Hello,

We build assembly lines and keep them running under fixed-fee service contracts, so every worn slide is repaired at our cost. We need a guided pneumatic cylinder: a compact air slide that pushes, lifts, clamps and stops parts without letting the tool turn. We would take 4,000 a year at no more than 150 euros each.

The stroke is 50 mm. At 6 bar it must push 337 N against the work, and our supply can reach 10 bar. Tools weigh up to 15 kg, a side load of 150 N acting 50 mm ahead of the tool face. It should run at 800 mm/s bare and 220 mm/s with 15 kg, and stop itself softly at both ends; our valves throttle the exhaust. The tool may twist 0.2 degrees either way at most. A station makes one double stroke every five seconds, two shifts a day, in dusty halls at -20 to 80 °C.

Retracted, and without air fittings, it must fit 145 mm long, 125 mm wide and 55 mm high, and weigh under 2.5 kg.

Our brackets and tools exist already:
- Base: 40 mm along the stroke by 43 mm, M6 from above or M8 from below, 12 mm centring sleeves on the front pair.
- One side: four M6, 40 x 37 mm, two 9 mm sleeves 40 mm apart.
- Rear: four M6, 70 x 37 mm, two 9 mm sleeves 45 mm apart.
- Tool face: four M6, 40 x 30 mm, each with a 9 mm sleeve.
- Air: G1/8, from the top or the other side.
- Position switches: magnetic, 8 mm T-slot class.

Our fitters must be able to change the seals at a bench with hand tools. Units should arrive with their air ports closed and carry a rating label.

The maker is a precision machine shop without a foundry. One fitter assembles each unit with a small press, and tooling may cost 30,000 euros in all.

Regards

# The design

## What the slide has to carry

The work needs 337 N. A 25 mm bore gives only 295 N at 6 bar. A 32 mm bore gives π/4 × 32² × 0.6 = 482 N, so the work takes 70% and the rest covers friction and speed. A 40 mm bore would cut into the mounting holes: they lie 21.5 mm from the middle, and their near edge is at 18.1 mm. I take 32 mm. The return pull, less the 12 mm rod, is 415 N.

The hardest side load comes at full stroke. It then acts 146 mm ahead of the middle of the guides: 150 × 146 = 21.9 N m, or 11 N m per rod.

The ends must absorb ½ × 1.2 × 0.8² = 0.38 J bare, or ½ × 16.2 × 0.22² = 0.39 J with the tool. I set 0.4 J per end.

## Where the guides and the cylinder go

| Choice | Option | Result |
|---|---|---|
| Layout | Guide rods beside the bore, one block | **Chosen**: 110 x 49 mm |
| | Guide above the bore | 32 mm bore plus 23 mm bush is 55 mm before any wall |
| | Standard cylinder with a guide unit | The cylinder body alone is 144 mm long; no room for a tool plate |
| Bearings | Two plain bushes per rod, end to end | **Chosen**: 1.4 MPa edge pressure |
| | One plain bush, 25 mm long | 5.0 MPa, and twice the tilt from play |
| | Ball bushes | Less friction, but dearer and less tolerant of dust and knocks |
| Block | Extruded profile | **Chosen**: the die gives slots and cores |
| | Solid bar | Three long bores and two undercut slots to cut |
| | Die casting | No foundry, and a large share of the tooling money |

The length adds up inside a 98 mm body: 14 mm for the rear circlip, cap and cushion, a 16 mm piston, 50.5 mm of travel, and 17.5 mm for the front cushion, cap and circlip. The 0.5 mm spare keeps the full 50 mm at the worst tolerances.

## Holding 15 kg level

Each 19.8 mm rod runs in two bushes, 20 mm in bore and 25 mm long. Edge pressure, with the rod lying flat, is 75/(20 × 50) + 6 × 10,950/(20 × 50²) = 1.4 MPa. Rod bending at the front bush is 75 N × 121 mm / 760 mm³ = 12 MPa, so play governs the droop, not strength.

The rods stand 14.5 mm behind the body when retracted. At full stroke they still reach 7.5 mm past the inner bush. Rods flush with the rear face would leave 7 mm of that bush empty.

The side load also costs thrust. At a friction of 0.1 the bushes take about 90 to 130 N at full stroke.

## Getting air past the guide bores

A 4 mm drilling runs in from each side port, 37 mm above the base, crosses the foot of the top port and opens into the cap seat. The guide axes lie 2.5 mm below the piston's for this reason. That leaves 1.5 mm between the drilling and the front bush seat; with the guides level, the two would break into each other. At 800 mm/s the air moves at 0.8 × (32/4)² = 51 m/s, which the drilling passes easily: the velocity head is about 0.1 bar at 6 bar.

The thinnest wall of the 32 mm bore is 2.1 mm, beside the mounting holes. At 10 bar its hoop stress is about 1 × 16/2.1 = 8 MPa.

## Closing the ends and stopping the piston

The piston runs directly in the honed, anodised block, which saves a liner. Each end steps from a 34 mm mouth to a 33 mm seat and then to the 32 mm bore over 30 degree ramps. The cap's O-ring (33.7 mm across) clears the mouth, and the piston seal (32.6 mm) clears the seat and its airway. No seal crosses a sharp edge under squeeze.

Circlips hold the caps, which saves end plates and their screws. A polyurethane ring on each cap stops the piston. With an estimated 0.9 mm of squash at 10 bar, the peak is 2 × (0.4/0.0009 + 804) ≈ 2.5 kN; I design for 2.6 kN. With the circlip's gap taken off, that puts 2,600/82 mm² = 32 MPa on its groove.

## Three parallel rods on one yoke

Three rigidly located rods would bind. The guide rods locate the yoke in 19.83 H7 seats; the piston rod passes through a 10.5 mm hole and finds its own place before two thin nuts clamp it. At 12 N m they hold about 12/(0.2 × 0.010) = 6 kN.

Heat and cold set the size of those seats. At 80 °C the aluminium body's guide pitch grows 0.054 mm more than the steel yoke's, and at -20 °C it shrinks 0.036 mm more. Rods finished to 20 e7 would have 0.01 to 0.11 mm of play and could bind. Hole positions can put the two pitches another 0.04 + 0.03 = 0.07 mm apart. The bush bores open by 0.016 mm in the heat and close by 0.011 mm in the cold. So the smallest bush must exceed the largest yoke seat by 0.054 + 0.07 - 0.016 = 0.108 mm for the heat and 0.036 + 0.07 + 0.011 = 0.117 mm for the cold.

Pressed in, the bushes measure 19.97 to 20.05 mm. The largest seat is 19.851 mm, which leaves 0.119 mm, and the chromed rods are polished to 19.80 to 19.82 mm. The price is droop: with the most play, 0.25 mm, the tool face sinks by 0.25 × (0.5 + 71/50) = 0.48 mm at full stroke. The piston rod has only 0.01 to 0.10 mm of play in its own bush, so it can take part of the side load before the guides do.

The yoke is mild steel, 14 mm thick. Only 3.5 mm remains under each M8 screw head, which at 20 N m presses on it with about 180 MPa. Aluminium would be lighter and would expand with the body, but has little reserve there.

## Pieces and how they are made

| Piece | Material | Process |
|---|---|---|
| Body | aluminium 6063-T6 | extruded, sawn, machined, honed, anodised |
| Yoke | mild steel S235 | milled from flat bar, zinc plated |
| Guide rods (2) | hardened shaft steel | turned ends, ground, hard chromed, polished |
| Piston rod | stainless steel 303 | turned, broached, ground |
| Caps | aluminium 6061-T6 | turned, tumbled, anodised |
| Piston | aluminium 6061-T6 | turned, tumbled |
| Lock nuts (2) | 11SMnPb30 | turned from hexagon bar, zinc plated |
| Cushion rings (2) | TPU | injection moulded |
| Shipping plugs, one loop tab, one pronged | LDPE | injection moulded |
| Label | PET | printed, die cut |

Extrusion asks for one constant outline, so slots and base reliefs run the full length. The caps' close seats are turned in one chucking. The moulded rings, but for the hole in their 1 mm lip, and the plugs' stems taper by 1 degree or more.

Bought: guide and rod bushes, wipers, seals, O-rings, magnet, wear ring, circlips, screws, piston nut and side-port plugs. The unit has no cables; air fittings for the hoses screw into its G1/8 ports.

## Assembly and repair

1. Press bushes and wipers in from the front; fit the side-port plugs.
2. Slide in the piston and rod, then the front cap and its circlip, then the rear cap and its circlip.
3. Run on the rear lock nut and slide in the yoke with its guide rods loosely screwed on.
4. Set the 2 mm gap with the rear nut. With the yoke retracted, tighten the guide rod screws, and the front nut last.
5. Fit the label and shipping plugs.

For new seals, take off the front nut, draw off the yoke with its rods, and take off the rear nut. With the front circlip out, pulling the piston rod pushes out the front cap, and the piston follows. With the rear circlip out, the rear cap is then pushed out from inside.

## Check against the brief

| Target | Verdict |
|---|---|
| 50 mm stroke | Met: 50.5 mm |
| 337 N at 6 bar | Met with a light tool: 482 N. With full side load at full stroke, 350 to 390 N remains before seal friction: to be tested. Missed when it lifts 15 kg straight up: about 320 N remains. A 40 mm bore doesn't fit, so the buyer must answer before release: may stations that lift such tools, and those with full side load if the test falls short, run at 7 bar, where 563 - 159 = 404 N remains before friction? |
| 10 bar | Leak and pressure test to be done; wall stress is low: 8 MPa, where 6063-T6 bears about 70 MPa in fatigue |
| 150 N side load | Strength of the guides met: 12 MPa in rods that yield above 300 MPa, and 1.4 MPa on bushes that bear over 100 MPa at slow speed; bush wear to be tested, and so is the piston rod, whose bush and seal can take part of the load: how much must be worked out |
| 800 and 220 mm/s, soft stops | 0.38 and 0.39 J against 0.4 J, which rests on an estimated squash; to be tested with throttles set, and the cushions' stiffness measured cold and hot |
| Twist 0.2 degrees | The guides have 0.15 to 0.25 mm of play. Over 78 mm the most gives 0.18 degrees, or 0.20 at 80 °C. The limit allows 0.27 mm, so the loosest guides have little left for wear, under 0.01 mm when hot. Closer hole positions, which allow thicker rods, are needed before release; to be tested |
| Duty and dust | Wipers fitted at the front, but the guide bores are open at the rear. The wiper lips are 19.5 mm across, so with the most play they barely touch the top of a 19.8 mm rod that lies 0.15 mm low. The rear bores need vented covers deep enough for the rods, which stand 14.5 mm out, and the wipers need a smaller lip; life at 11,520 double strokes a day to be tested |
| -20 to 80 °C | To be tested. The thinner guide rods and smaller yoke seats leave room for the pitch to change at both ends of the range. The sum has only 0.002 mm to spare and leaves out any skew of the rods in the yoke, so the squareness of seats and rod ends must be added to it and made up for by closer hole positions, and the slide must be run over its full stroke at -20 and at 80 °C |
| 145 x 125 x 55 mm | Met: 128.5 x 110 x 49 mm, or 50.8 mm high with the shipping plugs in |
| Under 2.5 kg | Met by estimate: 2.2 kg |
| Brackets, tools, ports, switches | Hole patterns, ports and slots met; switching to be tested. The guide rods stand 14.5 mm out at the rear, so the existing rear bracket must leave room for them and their covers: to be confirmed |
| Seal change by hand | Met; worn guide bushes need a puller |
| Ports closed, label | Met; the label is printed with the maker's name, "32 x 50 mm" and "max. 10 bar". The model shows it without the print |
| One fitter, small press | Met: bushes and wipers press in, the rest goes together by hand |
| 150 euros | Not costed, which must be done for 4,000 a year before release; served by the extrusion, plain bushes, circlips and bare bore |
| 30,000 euros tooling | Not costed, so die and mould prices must be obtained first; served by one extrusion die and small moulds |

The rear sleeve seats leave only 1 mm to the cap mouth, and 0.4 mm between the chamfers at the face. The given sleeve size and spacing and the 34 mm mouth force this, so sleeves must go in without hammering.

design.py (build123d, millimetres) builds the pieces and their assembly, and ends with product, the parts list, where each made piece names the folder of its shop programs. Its other words: bodies: what moves as one, the first standing still; joins: how the copies of a body hold; joints: a tree, each at 0 in the pose drawn; flexible: thin and springy; stops: copies that meet at the end of a range; order: each copy with the way it comes from, and how far; show: about six seconds of the product at work; stands: false if it is held, hung or bolted down; mounted: what a wall, door or bench holds; carries: the load of its use; yearly: how many are made in a year; spec: the ratings, loads, sizes and flows of such a product; drives: what moves each axis; tools: tool points with their payload; tolerances: datums, sizes and fits that matter, by piece.

FILE: design.py
"""Guided pneumatic cylinder: 32 mm bore, 50 mm stroke, plain-bearing guides, 10 bar."""

import math

from build123d import *


# Drive
BORE = 32
STROKE, STROKE_SPARE = 50, 0.5  # the spare keeps the full stroke at the worst of the tolerances
OUT = 35
ROD_D = 12
RATED_BAR, MOST_BAR = 6, 10
FIT = 0.04  # running or slip clearance, off the shaft
BUSH_PRESS = 0.02  # off each bush's seat, besides the bush's own oversize: it stays tight in hot aluminium
EDGE = 0.3  # broken edges and lead-ins
LEAD_ANGLE = 30  # lead-ins that a seal passes
DRILL_POINT = 140
DRAFT = 1

# Threads: major diameter, pitch, tap drill
M6 = (6, 1, 5)
M8 = (8, 1.25, 6.8)
M10_FINE = (10, 1, 9)
G1_8 = (9.728, 0.907, 8.8)  # ISO 228 pipe thread
MOUTH = 0.5  # chamfer at the mouth of a tapped hole
THREAD_START = 0.8  # chamfer at the tip of an outside thread

# Body: x from the rear face, y from the middle, z from the bottom face
BODY_L, BODY_W, BODY_H = 98, 110, 49
BODY_CORNER, BODY_END_CHAMFER = 1.2, 0.5
AXIS_Z = BODY_H / 2
RELIEFS = [(-47, -32), (-11.5, 11.5), (32, 47)]  # bands between the bottom's bearing strips
RELIEF_DEPTH, RELIEF_RUN = 0.4, 0.6
SLOT_PITCH, SLOT_W, SLOT_DEPTH = 10.4, 6.5, 5.5  # slots for 8 mm class T-slot position switches
SLOT_MOUTH, SLOT_LIP, SLOT_R = 5.3, 0.8, 0.4
GUIDE_PITCH, GUIDE_Z, GUIDE_HOLE = 78, 22, 22
GUIDE_Y = (-GUIDE_PITCH / 2, GUIDE_PITCH / 2)
GUIDE_HOLE_DEPTH, GUIDE_CORE = 40, 21.2  # further in, a land of the extruded core is the bush's shoulder
CAP_MOUTH, CAP_MOUTH_CHAMFER = 34, 0.4  # the caps' O-rings pass it and its circlip groove without touching
CAP_SEAT = 33  # the O-rings seal in it, and the piston seal passes it and its airway without touching
CAP_SUNK = 4.5  # outer face of each cap below the body's end, pressed against its circlip
CAP_FLOAT = 0.3  # a cap goes in this much deeper; the tolerances of groove, ramp and rim take 0.22 of it
SEAT_PAST = 0.5  # each seat runs on past its airway
MOUNT_X = (29, 69)  # rear and front row of mounting holes
MOUNT_PITCH, MOUNT_CBORE, MOUNT_CBORE_DEPTH = 43, 11, 6.5  # for ISO 4762 M6 heads
MOUNT_THREAD = 18  # M8 from below
SLEEVE_12, SLEEVE_12_DEPTH = 12, 2.6  # H7, for 12 mm centring sleeves in the bottom
SLEEVE_9, SLEEVE_9_DEPTH = 9, 2.1  # H7, for 9 mm centring sleeves
SLEEVE_CHAMFER, SLEEVE_SPOT = 0.2, 1
M6_ROWS = 37
M6_THREAD, M6_DRILLED = 12, 15
REAR_M6_PITCH, REAR_SLEEVE_PITCH = 70, 45
PORT_X = (12, 82)  # extend, retract
PORT_Y = 25  # top ports
PORT_Z = 37  # side ports
PORT_THREAD, TOP_PORT_DRILLED, SIDE_PORT_DRILLED = 7.5, 11, 9
AIRWAY_D, AIRWAY_END_Y = 4, 5  # cross drilling from side port to cap seat

REAR_SEAT, FRONT_SEAT = (depth + AIRWAY_D / 2 + SEAT_PAST for depth in (PORT_X[0], BODY_L - PORT_X[1]))
M6_Z = (AXIS_Z - M6_ROWS / 2, AXIS_Z + M6_ROWS / 2)
MOUNT_Y = (-MOUNT_PITCH / 2, MOUNT_PITCH / 2)
TOP_HOLES = [(x, y, BODY_H) for x in MOUNT_X for y in MOUNT_Y]
BOTTOM_HOLES = [(x, y, 0) for x in MOUNT_X for y in MOUNT_Y]
BOTTOM_PLAIN, BOTTOM_SLEEVES = BOTTOM_HOLES[:2], BOTTOM_HOLES[2:]
SIDE_HOLES = [(x, -BODY_W / 2, z) for x in MOUNT_X for z in M6_Z]
SIDE_SLEEVES = [(x, -BODY_W / 2, AXIS_Z) for x in MOUNT_X]
REAR_HOLES = [(0, side * REAR_M6_PITCH / 2, z) for side in (-1, 1) for z in M6_Z]
REAR_SLEEVES = [(0, side * REAR_SLEEVE_PITCH / 2, AXIS_Z) for side in (-1, 1)]
TOP_PORTS = [(x, PORT_Y, BODY_H) for x in PORT_X]
SIDE_PORTS = [(x, BODY_W / 2, PORT_Z) for x in PORT_X]
GUIDE_MOUTHS = [(BODY_L, y, GUIDE_Z) for y in GUIDE_Y]

# Circlips, DIN 472 34 x 1.5
CLIP_T, CLIP_GROOVE = 1.5, 35.7
CLIP_SLOT = 1.67  # the middle of 1.6 H13
CLIP_DEPTH = CAP_SUNK - CLIP_T  # of the groove's loaded flank
CLIP_B, CLIP_LUG, CLIP_HOLE, CLIP_GAP = 3.3, 5.4, 2.5, 10
CLIP_TURN = 20  # gap from the top

# Guides
GUIDE_D = 20
GUIDE_L, GUIDE_CHAMFER = 116.5, 1
GUIDE_FIT = 0.23  # 19.80 to 19.82 once the chrome is on and polished: room for the body's pitch to change from -20 to 80 °C
GUIDE_THREAD, GUIDE_DRILLED = 18, 22  # the tap runs four pitches past the screw's tip
GUIDE_BUSH = (GUIDE_D, 23, 25)  # ISO 3547 bore, outside, length
GUIDE_BUSHES = 2  # to a rod, end to end: the inner one stops on its shoulder, the outer one on the inner
GUIDE_SEAT = GUIDE_BUSH[1] - BUSH_PRESS
WIPER_OD, WIPER_L, WIPER_WALL, WIPER_PRESS = 26, 4, 1, 0.2
BUSH_SUNK = 0.5  # below the wiper's seat
BUSH_SEAT_DEPTH = WIPER_L + BUSH_SUNK + GUIDE_BUSHES * GUIDE_BUSH[2]
LIP_PRELOAD, LIP_EDGE = 0.5, 0.4  # lips of wipers and rod seal: undersize on the rod, width of the edge

# Yoke: x from its inner face, y and z from the piston's axis
YOKE_T, YOKE_W, YOKE_H = 14, 108, 47
YOKE_GAP = 2  # to the body when retracted
YOKE_CORNER, YOKE_CHAMFER = 0.8, 0.4
YOKE_SEAT, YOKE_SEAT_DEPTH = 19.83, 2  # H7: the guide rods locate and clock the yoke
YOKE_ROD_HOLE = 10.5  # the piston rod finds its own place in it before its two nuts are tightened
YOKE_NUT_ROOM, YOKE_NUT_DEPTH = 25, 6  # for the front nut and its socket
YOKE_SCREW_HOLE, YOKE_SCREW_CBORE, YOKE_SCREW_DEPTH = 9, 15, 8.5
TOOL_PITCH_Y, TOOL_PITCH_Z = 40, 30  # M6 holes for the tool
YOKE_GUIDES = [(y, GUIDE_Z - AXIS_Z) for y in GUIDE_Y]
YOKE_TOOL_HOLES = [(a * TOOL_PITCH_Y / 2, b * TOOL_PITCH_Z / 2) for a in (-1, 1) for b in (-1, 1)]

# Caps: z from the outer face into the cylinder
CAP_D = CAP_SEAT - 2 * FIT  # e8 after anodising
CAP_RIM, CAP_RIM_L = 33.8, 0.8  # bears on the circlip; the cone behind it stops the cap on the body's ramp
REAR_FLANGE, FRONT_FLANGE = 5.5, 9  # each ends at its airway
REAR_BOSS = 6.5  # outer face to cushion
CAP_ORING = (30, 1.5)  # bore, cord: 33.7 across on its cap, squeezed by 22% in the seat
CAP_GROOVE_D, CAP_GROOVE_W, CAP_GROOVE_LAND = 30.7, 2, 1.1  # the land lies inboard of the groove
NOSE_NECK, NOSE_NECK_L, NOSE_D, NOSE_L = 20, 1, 21, 1.8  # the cushion snaps over it
ROD_BUSH = (ROD_D, 14, 6)
ROD_SEAT = ROD_BUSH[1] - BUSH_PRESS
ROD_CLEAR = 12.5
SEAL_OD, SEAL_L, SEAL_LIP_HOLE, SEAL_LIP_L = 16.5, 3.2, 13.5, 1.5  # rod seal's groove and the rim that backs its heel

# Cushion rings, 95 Shore A: a blow of 0.4 J at full pressure presses one in by about 0.9
CUSHION_OD, CUSHION_T, CUSHION_BORE = 28, 3, 21.2
CUSHION_NOTCHES, CUSHION_NOTCH_W, CUSHION_NOTCH_DEPTH = 4, 2.5, 0.8  # let air at the whole piston face

# Piston: z from its rear face toward the yoke
PISTON_L, PISTON_D = 16, 31.5
PISTON_REAR_LAND, PISTON_LAND = 1.4, 1.2  # behind and between the grooves
WEAR_GROOVE, PISTON_SEAL_GROOVE, MAGNET_GROOVE = (29, 4.2), (24, 3.25), (26, 3.1)  # root, width
NUT_ROOM, NUT_ROOM_DEPTH = 19, 8  # for the piston nut and its socket
PISTON_BORE, PISTON_LEAD = 8.5, 0.6  # H7, and its lead-in for the rod's O-ring
WEAR_OD, WEAR_W, WEAR_GAP = 31.9, 4, 1.5
PISTON_SEAL_OD, PISTON_SEAL_W, PISTON_SEAL_WEB = 32.6, 3, 0.9  # before it enters the bore
MAGNET_OD, MAGNET_T, MAGNET_GAP = 31, 3, 0.5
WEAR_AT = PISTON_REAR_LAND + WEAR_GROOVE[1] / 2
PISTON_SEAL_AT = WEAR_AT + (WEAR_GROOVE[1] + PISTON_SEAL_GROOVE[1]) / 2 + PISTON_LAND
MAGNET_AT = PISTON_SEAL_AT + (PISTON_SEAL_GROOVE[1] + MAGNET_GROOVE[1]) / 2 + PISTON_LAND
PISTON_GROOVES = {"wear ring": (*WEAR_GROOVE, WEAR_AT), "seal": (*PISTON_SEAL_GROOVE, PISTON_SEAL_AT), "magnet": (*MAGNET_GROOVE, MAGNET_AT)}

# Piston rod: z from the shoulder that the piston bears on
LOCK_NUT_AF, LOCK_NUT_H, LOCK_NUT_TURN = 17, 4, 40  # thinner than a standard nut; two clamp the yoke, at 12 N m with thread lock
PISTON_NUT_AF, PISTON_NUT_H, PISTON_NUT_TIP = 13, 6.8, 0.7  # tightened to 7 N m
ROD_BARE = 1.5  # between the shank and the lock nut
ROD_SUNK = 1  # tip below the tool face
ROD_LEAD, ROD_RELIEF_D, ROD_RELIEF_W = 1, 8.6, 1.5
SPIGOT_L, SPIGOT_THREAD = PISTON_L - NUT_ROOM_DEPTH + PISTON_NUT_H + PISTON_NUT_TIP, 8.6
SPIGOT_D, SPIGOT_SEAT = PISTON_BORE - FIT, 5  # centres the piston
PISTON_ORING = (6.5, 1)
SPIGOT_GROOVE_D, SPIGOT_GROOVE_W, SPIGOT_GROOVE_AT = 6.9, 1.5, -2.5
SOCKET_AF, SOCKET_DEPTH, SOCKET_PILOT, SOCKET_DRILLED = 4, 4, 4.1, 5.5  # holds the rod while its nuts are run on
SCREW_L, SCREW_HEAD, SCREW_HEAD_H, SCREW_KEY = 16, 13, 8, 6

# Places along the stroke
TRAVEL = STROKE + STROKE_SPARE
REAR_STOP = CAP_SUNK + REAR_BOSS + CUSHION_T
FRONT_STOP = REAR_STOP + PISTON_L + TRAVEL
FRONT_BOSS = BODY_L - CAP_SUNK - FRONT_STOP - CUSHION_T  # front cap's outer face to its cushion
PISTON_X = REAR_STOP + OUT
YOKE_X = BODY_L + YOKE_GAP + OUT
ROD_X = PISTON_X + PISTON_L
ROD_SHANK = YOKE_X - LOCK_NUT_H - ROD_BARE - ROD_X
ROD_TIP = YOKE_X + YOKE_T - ROD_SUNK - ROD_X

# Port plugs
SCREW_PLUG_L, SCREW_PLUG_SUNK, SCREW_PLUG_KEY = 5.5, 0.5, 5
PLUG_D, PLUG_T, PLUG_DISH, PLUG_DOME, PLUG_DISH_DEPTH = 17, 1, 7.4, 5.4, 0.2
PLUG_STEM, PLUG_STEM_BORE, PLUG_STEM_L = 7.6, 5.6, 6
PLUG_RIBS, PLUG_RIB_W = 3, 0.8  # they crush into the port's thread
PLUG_RIB_L, PLUG_RIB_RAMP = 5.5, 15  # length, and degrees of a lead-in that a thumb pushes home
TAB_L, TAB_PITCH, TAB_LOOP_PITCH, TAB_ARM_W, TAB_T = 23, 9.6, 8, 2.4, 0.9
TAB_BAR_L, TAB_BAR_W, TAB_KNOB, TAB_GRIP_H = 11.5, 3.2, 3.8, 1.8
TAB_TURNS = (-35, -83)  # rear, front

# Rating label, drawn without its print
LABEL_L, LABEL_W, LABEL_T, LABEL_R = 20, 15.5, 0.1, 1
LABEL_AT = (12, -45.3)

UP = (Align.CENTER, Align.CENTER, Align.MIN)
DOWN = (Align.CENTER, Align.CENTER, Align.MAX)


def point_of(d):
    """Length of a drill's point."""
    return d / 2 / math.tan(math.radians(DRILL_POINT / 2))


def lead_of(length):
    """Radial size of a seal's lead-in."""
    return length * math.tan(math.radians(LEAD_ANGLE))


def ramp_between(large, small):
    """Length of a seal's lead-in between two diameters."""
    return (large - small) / 2 / math.tan(math.radians(LEAD_ANGLE))


def flanks(width, middle):
    """The two sides of a groove."""
    return middle - width / 2, middle + width / 2


def section(*points):
    """Half section of a round shape about z, from (diameter, z) points."""
    with BuildSketch(Plane.XZ) as half:
        with BuildLine():
            Polyline(*[(d / 2, z) for d, z in points], close=True)
        make_face()
    return half.sketch


def groove(root, width, middle):
    """Half section of an outside groove about z, in a piece that fits the bore."""
    low, high = flanks(width, middle)
    return section((root, low), (BORE, low), (BORE, high), (root, high))


def cutter(*points):
    """A round hole into -z, from (diameter, depth) points."""
    outline = [(0, 0), *[(d, -depth) for d, depth in points]]
    last_d, floor = outline[-1]
    if last_d:
        outline.append((0, floor))
    with BuildPart() as hole:
        revolve(section(*outline), Axis.Z)
    return hole.part


def tapped(thread, depth, drilled):
    d, _, core = thread
    return cutter((d + 2 * MOUTH, 0), (d, MOUTH), (d, depth), (core, depth), (core, drilled), (0, drilled + point_of(core)))


def tapped_through(thread, length):
    d = thread[0]
    return cutter((d + 2 * MOUTH, 0), (d, MOUTH), (d, length - MOUTH), (d + 2 * MOUTH, length))


def recess(d, depth, chamfer=EDGE):
    return cutter((d + 2 * chamfer, 0), (d, chamfer), (d, depth))


def on_face(normal, points):
    return [Plane(origin=point, z_dir=normal) for point in points]


def body_section():
    """The extruded outline in y and z, with its switch slots and relief bands."""
    slope = (SLOT_W - SLOT_MOUTH) / 2
    with BuildSketch() as outline:
        Rectangle(BODY_W, BODY_H, align=(Align.CENTER, Align.MIN))
        chamfer(outline.vertices(), BODY_CORNER)
        for y0, y1 in RELIEFS:
            Polygon((y0, 0), (y1, 0), (y1 - RELIEF_RUN, RELIEF_DEPTH), (y0 + RELIEF_RUN, RELIEF_DEPTH), align=None, mode=Mode.SUBTRACT)
        flank = [(SLOT_W / 2, -SLOT_DEPTH), (SLOT_W / 2, -SLOT_LIP - slope), (SLOT_MOUTH / 2, -SLOT_LIP), (SLOT_MOUTH / 2, 0)]
        with Locations((-SLOT_PITCH / 2, BODY_H), (SLOT_PITCH / 2, BODY_H)):
            Polygon(*flank, *[(-y, z) for y, z in reversed(flank)], align=None, mode=Mode.SUBTRACT)
        fillet(outline.vertices().filter_by(lambda v: abs(v.X) < SLOT_PITCH and v.Y > AXIS_Z), SLOT_R)
    return outline.sketch


def mouth_depth():
    """Where the ramp from a cap's mouth to its seat begins."""
    return CAP_SUNK + CAP_FLOAT + CAP_RIM_L - ramp_between(CAP_MOUTH, CAP_RIM)


def cap_seat(depth):
    """Mouth with the circlip groove, ramp for the O-ring, seat, and ramp for the piston seal."""
    return cutter((CAP_MOUTH + 2 * CAP_MOUTH_CHAMFER, 0), (CAP_MOUTH, CAP_MOUTH_CHAMFER), (CAP_MOUTH, CLIP_DEPTH), (CLIP_GROOVE, CLIP_DEPTH),
                  (CLIP_GROOVE, CLIP_DEPTH + CLIP_SLOT), (CAP_MOUTH, CLIP_DEPTH + CLIP_SLOT), (CAP_MOUTH, mouth_depth()),
                  (CAP_SEAT, mouth_depth() + ramp_between(CAP_MOUTH, CAP_SEAT)), (CAP_SEAT, depth), (BORE, depth + ramp_between(CAP_SEAT, BORE)))


def make_body():
    sleeve_seat = cutter((SLEEVE_9 + 2 * SLEEVE_CHAMFER, 0), (SLEEVE_9, SLEEVE_CHAMFER), (SLEEVE_9, SLEEVE_9_DEPTH),
                         (2 * SLEEVE_SPOT, SLEEVE_9_DEPTH), (0, SLEEVE_9_DEPTH + SLEEVE_SPOT))
    bush_seat = cutter((WIPER_OD + 2 * EDGE, 0), (WIPER_OD, EDGE), (WIPER_OD, WIPER_L), (GUIDE_SEAT + 2 * MOUTH, WIPER_L),
                       (GUIDE_SEAT, WIPER_L + MOUTH), (GUIDE_SEAT, BUSH_SEAT_DEPTH))
    with BuildPart() as body:
        with BuildSketch(Plane.YZ) as envelope:
            Rectangle(BODY_W, BODY_H, align=(Align.CENTER, Align.MIN))
            chamfer(envelope.vertices(), BODY_CORNER)
        extrude(amount=BODY_L)
        chamfer(body.faces().filter_by(Axis.X).edges(), BODY_END_CHAMFER)
        extrude(Plane.YZ * body_section(), amount=BODY_L, mode=Mode.INTERSECT)

        # Cylinder and guide bores
        with BuildSketch(Plane.YZ):
            with Locations((0, AXIS_Z)):
                Circle(BORE / 2)
            with Locations(*[(y, GUIDE_Z) for y in GUIDE_Y]):
                Circle(GUIDE_CORE / 2)
        extrude(amount=BODY_L, mode=Mode.SUBTRACT)

        # Rear face
        with Locations(*on_face((-1, 0, 0), [(0, 0, AXIS_Z)])):
            add(cap_seat(REAR_SEAT), mode=Mode.SUBTRACT)
        with Locations(*on_face((-1, 0, 0), [(0, y, GUIDE_Z) for y in GUIDE_Y])):
            add(recess(GUIDE_HOLE, GUIDE_HOLE_DEPTH), mode=Mode.SUBTRACT)
        with Locations(*on_face((-1, 0, 0), REAR_HOLES)):
            add(tapped(M6, M6_THREAD, M6_DRILLED), mode=Mode.SUBTRACT)
        with Locations(*on_face((-1, 0, 0), REAR_SLEEVES)):
            add(sleeve_seat, mode=Mode.SUBTRACT)

        # Front face
        with Locations(*on_face((1, 0, 0), [(BODY_L, 0, AXIS_Z)])):
            add(cap_seat(FRONT_SEAT), mode=Mode.SUBTRACT)
        with Locations(*on_face((1, 0, 0), GUIDE_MOUTHS)):
            add(bush_seat, mode=Mode.SUBTRACT)

        # Through holes: M6 screws from the top, or M8 from below
        with Locations(*TOP_HOLES):
            Hole(M8[2] / 2)
            add(recess(MOUNT_CBORE, MOUNT_CBORE_DEPTH), mode=Mode.SUBTRACT)
        with Locations(*on_face((0, 0, -1), BOTTOM_PLAIN)):
            add(recess(M8[0], MOUNT_THREAD, MOUTH), mode=Mode.SUBTRACT)
        with Locations(*on_face((0, 0, -1), BOTTOM_SLEEVES)):
            add(cutter((SLEEVE_12 + 2 * SLEEVE_CHAMFER, 0), (SLEEVE_12, SLEEVE_CHAMFER), (SLEEVE_12, SLEEVE_12_DEPTH),
                       (M8[0] + 2 * MOUTH, SLEEVE_12_DEPTH), (M8[0], SLEEVE_12_DEPTH + MOUTH), (M8[0], MOUNT_THREAD)), mode=Mode.SUBTRACT)

        # Side mounting face
        with Locations(*on_face((0, -1, 0), SIDE_HOLES)):
            add(tapped(M6, M6_THREAD, M6_DRILLED), mode=Mode.SUBTRACT)
        with Locations(*on_face((0, -1, 0), SIDE_SLEEVES)):
            add(sleeve_seat, mode=Mode.SUBTRACT)

        # G1/8 ports; each airway crosses the foot of a top port
        with Locations(*TOP_PORTS):
            add(tapped(G1_8, PORT_THREAD, TOP_PORT_DRILLED), mode=Mode.SUBTRACT)
        with Locations(*on_face((0, 1, 0), SIDE_PORTS)):
            add(tapped(G1_8, PORT_THREAD, SIDE_PORT_DRILLED), mode=Mode.SUBTRACT)
            Cylinder(AIRWAY_D / 2, BODY_W / 2 - AIRWAY_END_Y, align=DOWN, mode=Mode.SUBTRACT)
    return body.part


def make_yoke():
    tool_hole = cutter((SLEEVE_9 + 2 * SLEEVE_CHAMFER, 0), (SLEEVE_9, SLEEVE_CHAMFER), (SLEEVE_9, SLEEVE_9_DEPTH),
                       (M6[0] + 2 * MOUTH, SLEEVE_9_DEPTH), (M6[0], SLEEVE_9_DEPTH + MOUTH), (M6[0], YOKE_T - MOUTH), (M6[0] + 2 * MOUTH, YOKE_T))
    with BuildPart() as yoke:
        with BuildSketch(Plane.YZ) as plate:
            Rectangle(YOKE_W, YOKE_H)
            chamfer(plate.vertices(), YOKE_CORNER)
        extrude(amount=YOKE_T)
        chamfer(yoke.faces().filter_by(Axis.X).edges(), YOKE_CHAMFER)
        with Locations(*on_face((-1, 0, 0), [(0, y, z) for y, z in YOKE_GUIDES])):
            add(recess(YOKE_SEAT, YOKE_SEAT_DEPTH), mode=Mode.SUBTRACT)
            Hole(YOKE_SCREW_HOLE / 2)
        with Locations(*on_face((-1, 0, 0), [(0, 0, 0)])):
            add(recess(YOKE_ROD_HOLE, YOKE_T), mode=Mode.SUBTRACT)

        # Tool face
        with Locations(*on_face((1, 0, 0), [(YOKE_T, 0, 0)])):
            add(recess(YOKE_NUT_ROOM, YOKE_NUT_DEPTH), mode=Mode.SUBTRACT)
        with Locations(*on_face((1, 0, 0), [(YOKE_T, y, z) for y, z in YOKE_GUIDES])):
            add(recess(YOKE_SCREW_CBORE, YOKE_SCREW_DEPTH), mode=Mode.SUBTRACT)
        with Locations(*on_face((1, 0, 0), [(YOKE_T, y, z) for y, z in YOKE_TOOL_HOLES])):
            add(tool_hole, mode=Mode.SUBTRACT)
    return yoke.part


def make_guide_rod():
    with BuildPart() as rod:
        Cylinder((GUIDE_D - GUIDE_FIT) / 2, GUIDE_L, align=DOWN)
        chamfer(rod.edges().group_by(Axis.Z)[0], GUIDE_CHAMFER)
        chamfer(rod.edges().group_by(Axis.Z)[-1], EDGE)
        add(tapped(M8, GUIDE_THREAD, GUIDE_DRILLED), mode=Mode.SUBTRACT)
    return rod.part


def spigot_outline():
    """The rod's rear end from its tip to the shoulder: M8 thread and the piston's seat."""
    return [(M8[0] - 2 * THREAD_START, -SPIGOT_L), (M8[0], THREAD_START - SPIGOT_L), (M8[0], -SPIGOT_SEAT),
            (SPIGOT_D, ramp_between(SPIGOT_D, M8[0]) - SPIGOT_SEAT), (SPIGOT_D, 0), (ROD_D - FIT - EDGE, 0)]


def make_piston_rod():
    shank, thread = ROD_D - FIT, M10_FINE[0]
    relief_end, ramp = ROD_SHANK + ROD_RELIEF_W, THREAD_START
    with BuildPart() as rod:
        revolve(section((0, -SPIGOT_L), *spigot_outline(), (shank, EDGE / 2),
                        (shank, ROD_SHANK - ROD_LEAD), (shank - 2 * lead_of(ROD_LEAD), ROD_SHANK), (ROD_RELIEF_D, ROD_SHANK),
                        (ROD_RELIEF_D, relief_end), (thread, relief_end), (thread, ROD_TIP - ramp), (thread - 2 * ramp, ROD_TIP), (0, ROD_TIP)), Axis.Z)
        revolve(groove(SPIGOT_GROOVE_D, SPIGOT_GROOVE_W, SPIGOT_GROOVE_AT), Axis.Z, mode=Mode.SUBTRACT)
        with Locations((0, 0, ROD_TIP)):
            add(cutter((SOCKET_PILOT + 2 * EDGE, 0), (SOCKET_PILOT, EDGE), (SOCKET_PILOT, SOCKET_DRILLED),
                       (0, SOCKET_DRILLED + point_of(SOCKET_PILOT))), mode=Mode.SUBTRACT)
        with BuildSketch(Plane.XY.offset(ROD_TIP)):
            RegularPolygon(SOCKET_AF / 2, 6, major_radius=False)
        extrude(amount=-SOCKET_DEPTH, mode=Mode.SUBTRACT)
    return rod.part


def nut_bevel(flats):
    """The 30 degree cone that takes the corners off a hexagon: small diameter, large diameter and depth."""
    face, outside = flats - EDGE, flats / math.cos(math.radians(30)) + EDGE
    return face, outside, (outside - face) / 2 * math.tan(math.radians(30))


def hexagon_nut(thread, flats, height):
    face, outside, bevel = nut_bevel(flats)
    with BuildPart() as nut:
        with BuildSketch():
            RegularPolygon(flats / 2, 6, major_radius=False)
        extrude(amount=height)
        revolve(section((0, 0), (face, 0), (outside, bevel), (outside, height - bevel), (face, height), (0, height)), Axis.Z, mode=Mode.INTERSECT)
        with Locations((0, 0, height)):
            add(tapped_through(thread, height), mode=Mode.SUBTRACT)
    return nut.part


def make_lock_nut():
    return hexagon_nut(M10_FINE, LOCK_NUT_AF, LOCK_NUT_H)


def cap_groove(flange):
    """Start and end of a cap's O-ring groove."""
    return flange - CAP_GROOVE_LAND - CAP_GROOVE_W, flange - CAP_GROOVE_LAND


def cap_outline(flange, cushion_at):
    """A cap's outside: rim with its seating cone, flange with the O-ring groove, boss, and the nose that holds the cushion."""
    start, end = cap_groove(flange)
    return [(0, 0), (CAP_RIM - EDGE, 0), (CAP_RIM, EDGE / 2), (CAP_RIM, CAP_RIM_L), (CAP_D, CAP_RIM_L + ramp_between(CAP_RIM, CAP_D)),
            (CAP_D, start), (CAP_GROOVE_D, start), (CAP_GROOVE_D, end), (CAP_D, end),
            (CAP_D, flange - EDGE), (CAP_D - 2 * EDGE, flange), (CUSHION_OD, flange), (CUSHION_OD, cushion_at),
            (NOSE_NECK, cushion_at), (NOSE_NECK, cushion_at + NOSE_NECK_L),
            (NOSE_D, cushion_at + NOSE_NECK_L), (NOSE_D, cushion_at + NOSE_L - EDGE), (NOSE_D - 2 * EDGE, cushion_at + NOSE_L), (0, cushion_at + NOSE_L)]


def make_rear_cap():
    with BuildPart() as cap:
        revolve(section(*cap_outline(REAR_FLANGE, REAR_BOSS)), Axis.Z)
    return cap.part


def make_front_cap():
    with BuildPart() as cap:
        revolve(section(*cap_outline(FRONT_FLANGE, FRONT_BOSS)), Axis.Z)
        Hole(ROD_CLEAR / 2)
        with Locations((0, 0, FRONT_BOSS + NOSE_L)):
            add(recess(ROD_SEAT, ROD_BUSH[2]), mode=Mode.SUBTRACT)
        with Locations(*on_face((0, 0, -1), [(0, 0, 0)])):
            add(recess(SEAL_LIP_HOLE, SEAL_LIP_L), mode=Mode.SUBTRACT)
        with Locations((0, 0, SEAL_LIP_L)):
            Cylinder(SEAL_OD / 2, SEAL_L, align=UP, mode=Mode.SUBTRACT)
    return cap.part


def make_piston():
    with BuildPart() as piston:
        Cylinder(PISTON_D / 2, PISTON_L, align=UP)
        chamfer(piston.edges().filter_by(GeomType.CIRCLE), EDGE)
        for sizes in PISTON_GROOVES.values():
            revolve(groove(*sizes), Axis.Z, mode=Mode.SUBTRACT)
        with Locations((0, 0, PISTON_L)):
            add(cutter((PISTON_BORE + 2 * lead_of(PISTON_LEAD), 0), (PISTON_BORE, PISTON_LEAD), (PISTON_BORE, PISTON_L)), mode=Mode.SUBTRACT)
        with Locations(*on_face((0, 0, -1), [(0, 0, 0)])):
            add(recess(NUT_ROOM, NUT_ROOM_DEPTH), mode=Mode.SUBTRACT)
    return piston.part


def make_cushion_ring():
    taper = CUSHION_T * math.tan(math.radians(DRAFT))
    with BuildPart() as ring:
        revolve(section((NOSE_NECK, 0), (CUSHION_OD, 0), (CUSHION_OD - 2 * taper, CUSHION_T), (CUSHION_BORE + 2 * taper, CUSHION_T),
                        (CUSHION_BORE, NOSE_NECK_L), (NOSE_NECK, NOSE_NECK_L)), Axis.Z)
        with Locations((0, 0, CUSHION_T)), PolarLocations(CUSHION_BORE / 2, CUSHION_NOTCHES):
            Box(CUSHION_OD / 2, CUSHION_NOTCH_W, CUSHION_NOTCH_DEPTH, align=DOWN, mode=Mode.SUBTRACT)
    return ring.part


def shipping_plug(end_pitch):
    """Lid, ribbed stem and the two arms of the pull tab, which ends along +x."""
    taper = PLUG_STEM_L * math.tan(math.radians(DRAFT))
    dish, root = PLUG_T - PLUG_DISH_DEPTH, PLUG_D / 4
    wall, foot = (PLUG_STEM + PLUG_STEM_BORE) / 4, -PLUG_RIB_L
    lead = (G1_8[0] - PLUG_STEM) / 2 / math.tan(math.radians(PLUG_RIB_RAMP))
    with BuildPart() as plug:
        with BuildSketch(Plane.XZ) as half:
            with BuildLine():
                Polyline((0, PLUG_T), (0, 0), (PLUG_STEM_BORE / 2, 0), (PLUG_STEM_BORE / 2 + taper, -PLUG_STEM_L), (PLUG_STEM / 2 - taper, -PLUG_STEM_L),
                         (PLUG_STEM / 2, 0), (PLUG_D / 2, 0), (PLUG_D / 2, PLUG_T), (PLUG_DISH / 2, PLUG_T), (PLUG_DOME / 2, dish))
                TangentArc((0, PLUG_T), (PLUG_DOME / 2, dish), tangent=(1, 0))
            make_face()
            fillet(half.vertices().group_by(Axis.X)[-1].sort_by(Axis.Y)[-1], PLUG_T / 2)
        revolve(axis=Axis.Z)
        for rib in range(PLUG_RIBS):
            with BuildSketch(Plane.XZ.rotated((0, 0, 360 * rib / PLUG_RIBS))):
                Polygon((wall, 0), (wall, foot), (PLUG_STEM / 2, foot), (G1_8[0] / 2, foot + lead), (G1_8[0] / 2, 0), align=None)
            extrude(amount=PLUG_RIB_W / 2, both=True)
        with BuildSketch():
            Polygon((root, (TAB_PITCH - TAB_ARM_W) / 2), (TAB_L, (end_pitch - TAB_ARM_W) / 2),
                    (TAB_L, (end_pitch + TAB_ARM_W) / 2), (root, (TAB_PITCH + TAB_ARM_W) / 2), align=None)
            mirror(about=Plane.XZ)
        extrude(amount=TAB_T)
    return plug.part


def make_loop_shipping_plug():
    with BuildPart() as plug:
        add(shipping_plug(TAB_LOOP_PITCH))
        with BuildSketch(), Locations((TAB_L, 0)):
            RectangleRounded(TAB_BAR_W, TAB_BAR_L, TAB_BAR_W / 3)
        extrude(amount=TAB_GRIP_H)
        fillet(plug.edges().group_by(Axis.Z)[-1], TAB_GRIP_H / 3)
    return plug.part


def make_prong_shipping_plug():
    with BuildPart() as plug:
        add(shipping_plug(TAB_PITCH))
        with Locations((TAB_L, -TAB_PITCH / 2), (TAB_L, TAB_PITCH / 2)):
            Cylinder(TAB_KNOB / 2, TAB_GRIP_H, align=UP)
        fillet(plug.edges().group_by(Axis.Z)[-1], TAB_GRIP_H / 3)
    return plug.part


def make_label():
    with BuildPart() as label:
        with BuildSketch():
            RectangleRounded(LABEL_L, LABEL_W, LABEL_R)
        extrude(amount=LABEL_T)
    return label.part


# Bought parts

def wrapped_bush(bore, outside, length):
    wall = (outside - bore) / 2
    ease, lead = 0.2 * wall, 0.6 * wall
    with BuildPart() as bush:
        revolve(section((bore + 2 * ease, 0), (outside - 2 * ease, 0), (outside, lead), (outside, length - lead),
                        (outside - 2 * ease, length), (bore + 2 * ease, length), (bore, length - ease), (bore, ease)), Axis.Z)
        with Locations((0, -outside / 2, 0)):
            Box(ease, outside, length, align=UP, mode=Mode.SUBTRACT)  # butt joint of the strip, turned away from the load
    return bush.part


def make_guide_bush():
    return wrapped_bush(*GUIDE_BUSH)


def make_rod_bush():
    return wrapped_bush(*ROD_BUSH)


def make_guide_wiper():
    """Heel at z = 0, lip toward +z."""
    lip, heel, web, rim = GUIDE_D - LIP_PRELOAD, GUIDE_D + WIPER_WALL, 0.4 * WIPER_L, WIPER_OD + WIPER_PRESS
    with BuildPart() as wiper:
        revolve(section((heel, 0), (WIPER_OD - 2 * EDGE, 0), (rim, MOUTH), (rim, WIPER_L), (WIPER_OD - 2 * WIPER_WALL, WIPER_L),
                        (WIPER_OD - 3 * WIPER_WALL, web), (heel, WIPER_L), (lip, WIPER_L), (lip, WIPER_L - LIP_EDGE), (heel, web)), Axis.Z)
    return wiper.part


def make_rod_seal():
    """Heel at z = 0, pressure lips toward +z, wiper lip toward -z."""
    lip, heel, end = ROD_D - LIP_PRELOAD, ROD_D + 2 * EDGE, SEAL_L - EDGE
    leg = (SEAL_OD - ROD_D) / 3.5
    with BuildPart() as seal:
        revolve(section((lip, -LIP_EDGE), (lip + leg, -LIP_EDGE), (SEAL_LIP_HOLE - leg / 2, 0), (SEAL_OD, 0), (SEAL_OD, end / 2),
                        (SEAL_OD + LIP_PRELOAD, end - LIP_EDGE), (SEAL_OD - LIP_PRELOAD, end), (SEAL_OD - leg, end), ((SEAL_OD + ROD_D) / 2, end / 2),
                        (ROD_D + leg, end), (ROD_D + LIP_PRELOAD, end), (lip, end - LIP_EDGE), (heel, end / 2), (heel, 2 * EDGE), (lip, 0)), Axis.Z)
    return seal.part


def oring(bore, cord):
    with BuildPart() as ring:
        Torus((bore + cord) / 2, cord / 2)
    return ring.part


def make_cap_oring():
    return oring(*CAP_ORING)


def make_piston_oring():
    return oring(*PISTON_ORING)


def make_piston_seal():
    """Double-acting, with a springy Z section between a rounded foot and a rounded crown; its middle is at z = 0."""
    foot, crown, side, web = PISTON_SEAL_GROOVE[0] / 2, PISTON_SEAL_OD / 2, PISTON_SEAL_W / 2, PISTON_SEAL_WEB
    rim = (crown - foot) / 3
    with BuildPart() as seal:
        with BuildSketch(Plane.XZ):
            with BuildLine():
                Polyline((foot + rim / 2, side), (foot + rim, side), (foot + rim, side - 2 * web), (crown - rim - web / 2, side), (crown - rim / 2, side))
                ThreePointArc((crown - rim / 2, side), (crown, 0), (crown - rim / 2, -side))
                Polyline((crown - rim / 2, -side), (crown - rim, -side), (crown - rim, 2 * web - side), (foot + rim + web / 2, -side), (foot + rim / 2, -side))
                ThreePointArc((foot + rim / 2, -side), (foot, 0), (foot + rim / 2, side))
            make_face()
        revolve(axis=Axis.Z)
    return seal.part


def split_ring(outside, bore, width, gap):
    """Sprung into its groove, with its middle at z = 0."""
    with BuildPart() as ring:
        Cylinder(outside / 2, width)
        chamfer(ring.edges().filter_by(GeomType.CIRCLE), EDGE)
        Hole(bore / 2)
        with Locations((outside / 2, 0, 0)):
            Box(outside, gap, width, mode=Mode.SUBTRACT)
    return ring.part


def make_wear_ring():
    return split_ring(WEAR_OD, WEAR_GROOVE[0], WEAR_W, WEAR_GAP)


def make_magnet_ring():
    return split_ring(MAGNET_OD, MAGNET_GROOVE[0], MAGNET_T, MAGNET_GAP)


def make_circlip():
    """Sprung into its groove, with the gap at -y."""
    outer = CLIP_GROOVE / 2
    reach, across = outer - CLIP_LUG + CLIP_HOLE, CLIP_GAP / 2 + CLIP_HOLE
    turn = math.asin(across / reach)
    with BuildPart() as ring:
        with BuildSketch() as flat:
            Circle(outer + CLIP_B)
            with Locations((0, -0.2 * CLIP_B)):
                Circle(outer - 0.8 * CLIP_B, mode=Mode.SUBTRACT)
            with Locations(Rot(0, 0, math.degrees(turn))), Locations((0, -outer)):
                Rectangle(2.2 * CLIP_HOLE, 2 * CLIP_LUG)
            mirror(about=Plane.YZ)
            Circle(outer, mode=Mode.INTERSECT)
            half_gap = outer * math.tan(turn - math.asin(CLIP_HOLE / reach))
            Polygon((0, 0), (-half_gap, -outer), (half_gap, -outer), align=None, mode=Mode.SUBTRACT)
            fillet(flat.vertices().filter_by(lambda v: math.hypot(v.X, v.Y) < outer - CLIP_B), 0.3 * CLIP_HOLE)
            with Locations(*[(side * across, -reach * math.cos(turn)) for side in (-1, 1)]):
                Circle(CLIP_HOLE / 2, mode=Mode.SUBTRACT)
        extrude(amount=CLIP_T)
    return ring.part


def make_piston_nut():
    return hexagon_nut(M8, PISTON_NUT_AF, PISTON_NUT_H)


def make_guide_rod_screw():
    with BuildPart() as screw:
        Cylinder(SCREW_HEAD / 2, SCREW_HEAD_H, align=UP)
        chamfer(screw.edges().group_by(Axis.Z)[-1], 0.1 * M8[0])
        Cylinder(M8[0] / 2, SCREW_L, align=DOWN)
        chamfer(screw.edges().group_by(Axis.Z)[0], M8[1] / 2)
        with BuildSketch(Plane.XY.offset(SCREW_HEAD_H)):
            RegularPolygon(SCREW_KEY / 2, 6, major_radius=False)
        extrude(amount=-0.55 * SCREW_HEAD_H, mode=Mode.SUBTRACT)
    return screw.part


def make_port_screw_plug():
    with BuildPart() as plug:
        Cylinder(G1_8[0] / 2, SCREW_PLUG_L, align=DOWN)
        chamfer(plug.edges().filter_by(GeomType.CIRCLE), MOUTH)
        with BuildSketch():
            RegularPolygon(SCREW_PLUG_KEY / 2, 6, major_radius=False)
        extrude(amount=-0.6 * SCREW_PLUG_L, mode=Mode.SUBTRACT)
    return plug.part


def ahead(x, y=0, z=AXIS_Z):
    """The piece's z points toward the yoke."""
    return Location((x, y, z), (0, 90, 0))


def astern(x, y=0, z=AXIS_Z):
    """The piece's z points toward the rear."""
    return Location((x, y, z), (0, -90, 0))


def from_ends(depth):
    """The two places that lie so deep in the body's rear and front."""
    return depth, BODY_L - depth


def cap_fits(flange):
    """The close sizes of a cap's outside."""
    start, end = cap_groove(flange)
    return [{"at": [0, 0, CAP_RIM_L / 2], "d": CAP_RIM, "size": "js8"}, {"at": [0, 0, (start + end) / 2], "d": CAP_GROOVE_D, "size": "h9"},
            *[{"at": [0, 0, z], "d": CAP_D, "size": "js7"} for z in (start - EDGE, end + EDGE)]]

if __name__ == "__main__":
    guide_rod, guide_bush, wiper, screw = make_guide_rod(), make_guide_bush(), make_guide_wiper(), make_guide_rod_screw()
    circlip, cap_oring, cushion, lock_nut = make_circlip(), make_cap_oring(), make_cushion_ring(), make_lock_nut()
    screw_plug = make_port_screw_plug()
    rear_cap, front_cap, piston = ahead(CAP_SUNK), astern(BODY_L - CAP_SUNK), ahead(PISTON_X)
    assembly = Compound(children=[
        Location() * make_body(),  # Body-1
        *[ahead(BODY_L - BUSH_SEAT_DEPTH + n * GUIDE_BUSH[2], y, GUIDE_Z) * guide_bush for n in range(GUIDE_BUSHES) for y in GUIDE_Y],  # Guide bush
        *[ahead(BODY_L - WIPER_L, y, GUIDE_Z) * wiper for y in GUIDE_Y],  # Guide wiper
        *[Location((x, y - SCREW_PLUG_SUNK, z), (-90, 0, 0)) * screw_plug for x, y, z in SIDE_PORTS],  # Port screw plug
        rear_cap * make_rear_cap(),  # Rear cap-1
        front_cap * make_front_cap(),  # Front cap-1
        rear_cap * Pos(0, 0, sum(cap_groove(REAR_FLANGE)) / 2) * cap_oring,  # Cap O-ring-1
        front_cap * Pos(0, 0, sum(cap_groove(FRONT_FLANGE)) / 2) * cap_oring,  # Cap O-ring-2
        rear_cap * Pos(0, 0, REAR_BOSS) * cushion,  # Cushion ring-1
        front_cap * Pos(0, 0, FRONT_BOSS) * cushion,  # Cushion ring-2
        rear_cap * Location((0, 0, -CLIP_T), (0, 0, -90 - CLIP_TURN)) * circlip,  # Circlip-1
        front_cap * Location((0, 0, -CLIP_T), (0, 0, 90)) * circlip,  # Circlip-2
        front_cap * Pos(0, 0, FRONT_BOSS + NOSE_L - ROD_BUSH[2]) * make_rod_bush(),  # Rod bush-1
        front_cap * Pos(0, 0, SEAL_LIP_L) * make_rod_seal(),  # Rod seal-1
        Location(TOP_PORTS[0], (0, 0, TAB_TURNS[0])) * make_loop_shipping_plug(),  # Loop shipping plug-1
        Location(TOP_PORTS[1], (0, 0, TAB_TURNS[1])) * make_prong_shipping_plug(),  # Prong shipping plug-1
        Pos(*LABEL_AT, BODY_H) * make_label(),  # Label-1
        ahead(ROD_X) * make_piston_rod(),  # Piston rod-1
        piston * make_piston(),  # Piston-1
        ahead(ROD_X + SPIGOT_GROOVE_AT) * make_piston_oring(),  # Piston O-ring-1
        piston * Pos(0, 0, MAGNET_AT) * make_magnet_ring(),  # Magnet ring-1
        piston * Pos(0, 0, PISTON_SEAL_AT) * make_piston_seal(),  # Piston seal-1
        piston * Location((0, 0, WEAR_AT), (0, 0, 90)) * make_wear_ring(),  # Wear ring-1
        astern(PISTON_X + NUT_ROOM_DEPTH) * make_piston_nut(),  # Piston nut, thread lock-1
        Pos(YOKE_X, 0, AXIS_Z) * make_yoke(),  # Yoke-1
        *[ahead(YOKE_X + YOKE_SEAT_DEPTH, y, GUIDE_Z) * guide_rod for y in GUIDE_Y],  # Guide rod
        *[ahead(YOKE_X + YOKE_T - YOKE_SCREW_DEPTH, y, GUIDE_Z) * screw for y in GUIDE_Y],  # Guide rod screw, thread lock
        ahead(YOKE_X - LOCK_NUT_H) * Rot(0, 0, LOCK_NUT_TURN) * lock_nut,  # Lock nut-1
        ahead(YOKE_X + YOKE_T - YOKE_NUT_DEPTH) * lock_nut,  # Lock nut-2
    ])

PISTON_AREA = math.pi / 4 * BORE ** 2
PUSH, MOST_PUSH = (int(PISTON_AREA * bar / 10) for bar in (RATED_BAR, MOST_BAR))  # 482 N and 804 N
END_BLOW = 2600  # N on a cushion that stops 0.4 J at full pressure
SIDE_LOAD, SIDE_LOAD_AHEAD = 150, 50  # N, and mm ahead of the yoke
FRONT, REAR, ABOVE = [1, 0, 0], [-1, 0, 0], [0, 0, 1]
PISTON_NUT, SCREW = "Piston nut, thread lock", "Guide rod screw, thread lock"

product = {
    "name": "Guided pneumatic cylinder, 32 mm bore, 50 mm stroke",
    "yearly": 4000,
    "pieces": {
        "Body": {"folder": "body", "material": "aluminium 6063-T6", "finish": "silver anodised aluminium"},
        "Yoke": {"folder": "yoke", "material": "mild steel S235", "finish": "zinc steel"},
        "Lock nut": {"folder": "lock_nut", "material": "free-cutting steel 11SMnPb30", "finish": "zinc steel",
                     "threads": [{"male": False, "d": M10_FINE[0], "pitch": M10_FINE[1], "from": [0, 0, 0], "to": [0, 0, LOCK_NUT_H]}]},
        "Guide rod": {"folder": "guide_rod", "material": "hardened shaft steel", "finish": "chrome"},
        "Piston rod": {"folder": "piston_rod", "material": "stainless steel 303", "finish": "polished stainless steel",
                       "threads": [{"male": True, "d": M8[0], "pitch": M8[1], "from": [0, 0, -SPIGOT_L], "to": [0, 0, SPIGOT_THREAD - SPIGOT_L]},
                                   {"male": True, "d": M10_FINE[0], "pitch": M10_FINE[1], "from": [0, 0, ROD_SHANK + ROD_RELIEF_W], "to": [0, 0, ROD_TIP]}]},
        "Rear cap": {"folder": "rear_cap", "material": "aluminium 6061-T6", "finish": "silver anodised aluminium"},
        "Front cap": {"folder": "front_cap", "material": "aluminium 6061-T6", "finish": "silver anodised aluminium"},
        "Piston": {"folder": "piston", "material": "aluminium 6061-T6", "finish": "aluminium"},
        "Cushion ring": {"folder": "cushion_ring", "material": "TPU", "finish": "#2a56b8 plastic"},
        "Loop shipping plug": {"folder": "loop_shipping_plug", "material": "LDPE", "finish": "#e6e8f0 plastic"},
        "Prong shipping plug": {"folder": "prong_shipping_plug", "material": "LDPE", "finish": "#e6e8f0 plastic"},
        "Label": {"folder": "label", "material": "PET", "finish": "clear"},
        # Bushes are sold 0.03 to 0.075 over size and drawn at their nominal sizes
        "Guide bush": {"bought": "wrapped composite bush 20 x 23 x 25", "material": "mild steel strip with sintered bronze and PTFE lining",
                       "finish": "tin-plated steel", "grams": 19},
        "Rod bush": {"bought": "wrapped composite bush 12 x 14 x 6", "material": "mild steel strip with sintered bronze and PTFE lining",
                     "finish": "tin-plated steel", "grams": 1.9},
        "Guide wiper": {"bought": "press-in rod wiper 20 x 26 x 4, NBR on a steel ring", "material": "rubber NBR", "finish": "black rubber", "grams": 2},
        "Rod seal": {"bought": "pneumatic rod seal with wiper 12 x 16.5 x 3.2, polyurethane u-cup, 16 bar", "material": "TPU",
                     "finish": "#2f9a68 plastic", "grams": 0.3},
        "Piston seal": {"bought": "double-acting pneumatic piston seal 32 x 24 x 3, Z section, 12 bar", "material": "rubber NBR",
                        "finish": "black rubber", "grams": 1},
        "Wear ring": {"bought": "split piston guide ring 32 x 29 x 4", "material": "acetal (POM)", "finish": "white plastic", "grams": 0.8, "flexible": True},
        "Cap O-ring": {"bought": "ORING 30x1.5", "material": "rubber NBR"},
        "Piston O-ring": {"bought": "ORING 6.5x1", "material": "rubber NBR"},
        "Magnet ring": {"bought": "split piston magnet 31 x 26 x 3, magnetised along, ferrite in nitrile", "material": "rubber NBR filled with ferrite",
                        "finish": "#4a3f3a rubber", "grams": 2.4},
        "Circlip": {"bought": "bore circlip DIN 472 34 x 1.5, groove 35.7 x 1.6", "material": "spring steel", "finish": "#7a6558 paint",
                    "grams": 3.2, "flexible": True},
        # The plugs wedge in the parallel port thread; their taper is drawn straight
        "Port screw plug": {"bought": "short taper screw plug R1/8 x 5.5, hexagon socket 5, with thread sealant", "material": "brass", "finish": "nickel", "grams": 2.7,
                            "threads": [{"male": True, "d": G1_8[0], "pitch": G1_8[1], "from": [0, 0, 0], "to": [0, 0, -SCREW_PLUG_L]}]},
        PISTON_NUT: {"bought": "ISO4032 M8"},
        SCREW: {"bought": "ISO4762 M8x16", "finish": "zinc steel"},
    },
    "bodies": {
        "housing": ["Body-1"],
        "slide": ["Yoke-1", "Guide rod-1", "Guide rod-2", f"{SCREW}-1", f"{SCREW}-2", "Lock nut-1", "Lock nut-2", "Piston rod-1",
                  "Piston-1", "Piston O-ring-1", "Magnet ring-1", "Piston seal-1", "Wear ring-1", f"{PISTON_NUT}-1"],
    },
    "joins": [
        *[[f"Guide bush-{n}", "Body-1", "press"] for n in (1, 2, 3, 4)],
        *[[f"Guide wiper-{n}", "Body-1", "press"] for n in (1, 2)],
        ["Rod bush-1", "Front cap-1", "press"],
        ["Rod seal-1", "Front cap-1", "snap"],
        ["Cushion ring-1", "Rear cap-1", "snap"],
        ["Cushion ring-2", "Front cap-1", "snap"],
        ["Circlip-1", "Body-1", "snap"],
        ["Circlip-2", "Body-1", "snap"],
        ["Wear ring-1", "Piston-1", "snap"],
        ["Magnet ring-1", "Piston-1", "snap"],
        # The shipping plugs are pulled out by their tabs before use, and air fittings take their place
        ["Loop shipping plug-1", "Body-1", "press"],
        ["Prong shipping plug-1", "Body-1", "press"],
        ["Label-1", "Body-1", "glue"],  # self-adhesive
    ],
    "joints": [{"name": "stroke", "type": "slide", "on": "housing", "moves": "slide", "at": [BODY_L, 0, AXIS_Z], "axis": FRONT, "range": [-OUT, TRAVEL - OUT]}],
    "stops": [{"joint": "stroke", "at": -OUT, "between": ["Piston-1", "Cushion ring-1"]},
              {"joint": "stroke", "at": TRAVEL - OUT, "between": ["Piston-1", "Cushion ring-2"]}],
    # Supply: compressed air, 1.5 to 10 bar, from a 5/2 valve outside; the rear port extends the yoke, the front port retracts it.
    # There is no cable or board: position switches are sold apart and read the piston's magnet from the two slots.
    # Rated and peak are the push at 6 and 10 bar; the pull is 415 N and 691 N
    # The end cushions are rated 0.4 J, so the exhaust throttles at the valve are set by the load: 800 mm/s for the bare
    # 1.2 kg slide, 360 mm/s with 5 kg and 220 mm/s with the full 15 kg.
    "drives": [{"joint": "stroke", "by": ["Body-1", "Piston-1"], "rated": PUSH, "peak": MOST_PUSH, "speed": 800, "brake": False}],
    "tools": [{"on": "Yoke-1", "at": [YOKE_X + YOKE_T, 0, AXIS_Z], "payload_kg": 15}],
    "order": [
        {"put": ["Body-1"]},
        {"put": ["Guide bush-1", "Guide bush-2"], "from": FRONT, "travel": 60},  # on a stepped mandrel
        {"put": ["Guide bush-3", "Guide bush-4"], "from": FRONT, "travel": 35},
        {"put": ["Guide wiper-1", "Guide wiper-2"], "from": FRONT, "travel": 10},
        {"put": ["Port screw plug-1", "Port screw plug-2"], "from": [0, 1, 0], "travel": 15},
        {"group": "piston", "steps": [
            {"put": ["Piston-1"]},
            {"put": ["Piston seal-1"], "from": REAR, "travel": 15},  # stretched on over a fitting cone
            {"put": ["Magnet ring-1"], "from": FRONT, "travel": 10},
            {"put": ["Wear ring-1"], "from": REAR, "travel": 10}]},
        {"group": "piston and rod", "steps": [
            {"put": ["Piston rod-1"]},
            {"put": ["Piston O-ring-1"], "from": REAR, "travel": 20},
            {"put": ["@piston"], "from": REAR, "travel": 25},
            {"put": [f"{PISTON_NUT}-1"], "from": REAR, "travel": 15}]},
        # Piston and caps go in greased, and each seal first touches the body on its own ramp; a thimble covers the rod's thread
        {"put": ["@piston and rod"], "from": FRONT, "travel": 65},
        {"group": "front cap", "steps": [
            {"put": ["Front cap-1"]},
            {"put": ["Rod bush-1"], "from": REAR, "travel": 15},
            {"put": ["Rod seal-1"], "from": FRONT, "travel": 10},
            {"put": ["Cap O-ring-2"], "from": REAR, "travel": 20},
            {"put": ["Cushion ring-2"], "from": REAR, "travel": 10}]},
        {"put": ["@front cap"], "from": FRONT, "travel": 80},
        {"put": ["Circlip-2"], "from": FRONT, "travel": 60},
        {"group": "rear cap", "steps": [
            {"put": ["Rear cap-1"]},
            {"put": ["Cap O-ring-1"], "from": FRONT, "travel": 10},
            {"put": ["Cushion ring-1"], "from": FRONT, "travel": 10}]},
        {"put": ["@rear cap"], "from": REAR, "travel": 20},
        {"put": ["Circlip-1"], "from": REAR, "travel": 10},
        {"put": ["Lock nut-1"], "from": FRONT, "travel": 25},
        # Each guide rod is held in a plastic-lined collet while its screw is run in
        {"group": "yoke", "steps": [
            {"put": ["Yoke-1"]},
            {"put": ["Guide rod-1", "Guide rod-2"], "from": REAR, "travel": 10},
            {"put": [f"{SCREW}-1", f"{SCREW}-2"], "from": FRONT, "travel": 30}]},
        {"put": ["@yoke"], "from": FRONT, "travel": 85},
        # The rear nut sets the yoke's gap. With the yoke retracted, the two screws are tightened to 20 N m and the front nut last
        {"put": ["Lock nut-2"], "from": FRONT, "travel": 15},
        {"put": ["Label-1"], "from": ABOVE, "travel": 10},
        {"put": ["Loop shipping plug-1", "Prong shipping plug-1"], "from": ABOVE, "travel": 12},
    ],
    "show": [{"move": {"stroke": -OUT}, "seconds": 1}, {"move": {"stroke": TRAVEL - OUT}, "seconds": 1.2},
             {"move": {"stroke": -OUT}, "seconds": 1.2}, {"move": {"stroke": TRAVEL - OUT}, "seconds": 0.7},
             {"move": {"stroke": -OUT}, "seconds": 0.9}, {"move": {"stroke": 0}, "seconds": 1}],
    "tolerances": {
        "Body": {"general": "ISO 2768-mK", "datums": [[BODY_L / 2, MOUNT_Y[0], 0], [BODY_L, MOUNT_Y[0], AXIS_Z], [BODY_L / 2, BORE / 2, AXIS_Z]],
                 "features": [{"at": [BODY_L / 2, 0, AXIS_Z], "d": BORE, "size": "H8", "ra": 0.4},
                              *[{"at": [x, 0, AXIS_Z], "d": CAP_MOUTH, "size": "H9"} for x in from_ends(CLIP_DEPTH / 2)],
                              *[{"at": [x, 0, AXIS_Z], "d": CLIP_GROOVE, "size": "H12"} for x in from_ends(CLIP_DEPTH + CLIP_SLOT / 2)],
                              *[{"at": [x, 0, AXIS_Z - (CAP_MOUTH + CLIP_GROOVE) / 4], "place": 0.03}
                                for depth in (CLIP_DEPTH, CLIP_DEPTH + CLIP_SLOT) for x in from_ends(depth)],
                              *[{"at": [x, 0, AXIS_Z], "d": CAP_SEAT, "size": "H8", "ra": 1.6} for x in from_ends(CAP_SUNK + REAR_FLANGE - CAP_GROOVE_W)],
                              *[{"at": [BODY_L - GUIDE_BUSH[2], y, GUIDE_Z], "d": GUIDE_SEAT, "size": "H7", "position": 0.04} for y in GUIDE_Y],
                              *[{"at": [BODY_L - WIPER_L / 2, y, GUIDE_Z], "d": WIPER_OD, "size": "H7"} for y in GUIDE_Y],
                              *[{"at": [x, y, 1], "d": SLEEVE_12, "size": "H7", "position": 0.04} for x, y, _ in BOTTOM_SLEEVES],
                              *[{"at": [x, y + 1, z], "d": SLEEVE_9, "size": "H7", "position": 0.04} for x, y, z in SIDE_SLEEVES],
                              *[{"at": [1, y, z], "d": SLEEVE_9, "size": "H7", "position": 0.04} for _, y, z in REAR_SLEEVES]]},
        "Yoke": {"general": "ISO 2768-mK", "datums": [[YOKE_T, 0, YOKE_H / 2 - 2], [YOKE_T / 2, 0, -YOKE_H / 2]],
                 "features": [*[{"at": [YOKE_T - 1, y, z], "d": SLEEVE_9, "size": "H7", "position": 0.04} for y, z in YOKE_TOOL_HOLES],
                              *[{"at": [1, y, z], "d": YOKE_SEAT, "size": "H7", "position": 0.03} for y, z in YOKE_GUIDES],
                              *[{"at": [YOKE_SEAT_DEPTH, y, z + YOKE_SEAT / 3], "place": 0.02} for y, z in YOKE_GUIDES]]},
        "Rear cap": {"general": "ISO 2768-fK", "features": cap_fits(REAR_FLANGE)},
        "Front cap": {"general": "ISO 2768-fK",
                      "features": [*cap_fits(FRONT_FLANGE), {"at": [0, 0, FRONT_BOSS], "d": ROD_SEAT, "size": "H7"},
                                   {"at": [0, 0, SEAL_LIP_L + SEAL_L / 2], "d": SEAL_OD, "size": "H10"}]},
        "Piston": {"general": "ISO 2768-fK",
                   "features": [{"at": [0, 0, PISTON_REAR_LAND / 2], "d": PISTON_D, "size": "h10"},
                                {"at": [0, 0, WEAR_AT], "d": WEAR_GROOVE[0], "size": "h8"},
                                {"at": [0, 0, PISTON_SEAL_AT], "d": PISTON_SEAL_GROOVE[0], "size": "h9"},
                                {"at": [0, 0, MAGNET_AT], "d": MAGNET_GROOVE[0], "size": "h10"},
                                {"at": [0, 0, (NUT_ROOM_DEPTH + PISTON_L) / 2], "d": PISTON_BORE, "size": "H7"}]},
        # As ground: the finished band of 0.02 then leaves 0.011 for the chrome, which is polished to the gauge
        "Guide rod": {"general": "ISO 2768-fK", "features": [{"at": [0, 0, -GUIDE_L / 2], "d": GUIDE_D - GUIDE_FIT, "size": "js5", "ra": 0.2}]},
        "Piston rod": {"general": "ISO 2768-fK",
                       "features": [{"at": [0, 0, ROD_SHANK / 2], "d": ROD_D - FIT, "size": "h7", "ra": 0.4},
                                    {"at": [0, 0, SPIGOT_GROOVE_AT / 3], "d": SPIGOT_D, "size": "h8"},
                                    {"at": [0, 0, SPIGOT_GROOVE_AT], "d": SPIGOT_GROOVE_D, "size": "h9"}]},
    },
    "stands": False,
    "mounted": ["Body-1"],
    "carries": [{"on": ["Yoke-1"], "newtons": SIDE_LOAD}],
    "spec": {
        "size": [YOKE_X + YOKE_T, BODY_W, None],
        "grams": 2200,  # an estimate
        "celsius": [-20, 80],
        "mates": [["Body-1", "G1/8"], ["Body-1", "M8"], ["Body-1", "M6"], ["Yoke-1", "M6"]],
        "work": [{"drive": "stroke", "by": "fluid", "out": "stroke", "travel": STROKE, "newtons": round(0.7 * PUSH), "rated": PUSH}],
        "loads": [{"on": "Yoke-1", "newtons": SIDE_LOAD, "way": [0, 0, -1], "at": [YOKE_X + YOKE_T + SIDE_LOAD_AHEAD, 0, AXIS_Z]},
                  {"joint": "stroke", "newtons": END_BLOW}, {"in": "Body-1", "bar": MOST_BAR}],
        "flows": [{"of": "air", "bar": MOST_BAR, "in": [x, PORT_Y, BODY_H - PORT_THREAD], "out": [chamber, 0, AXIS_Z + BORE / 3], "bore": 2.5}
                  for x, chamber in zip(PORT_X, (REAR_STOP + OUT / 2, FRONT_STOP - (TRAVEL - OUT) / 2))],
    },
}
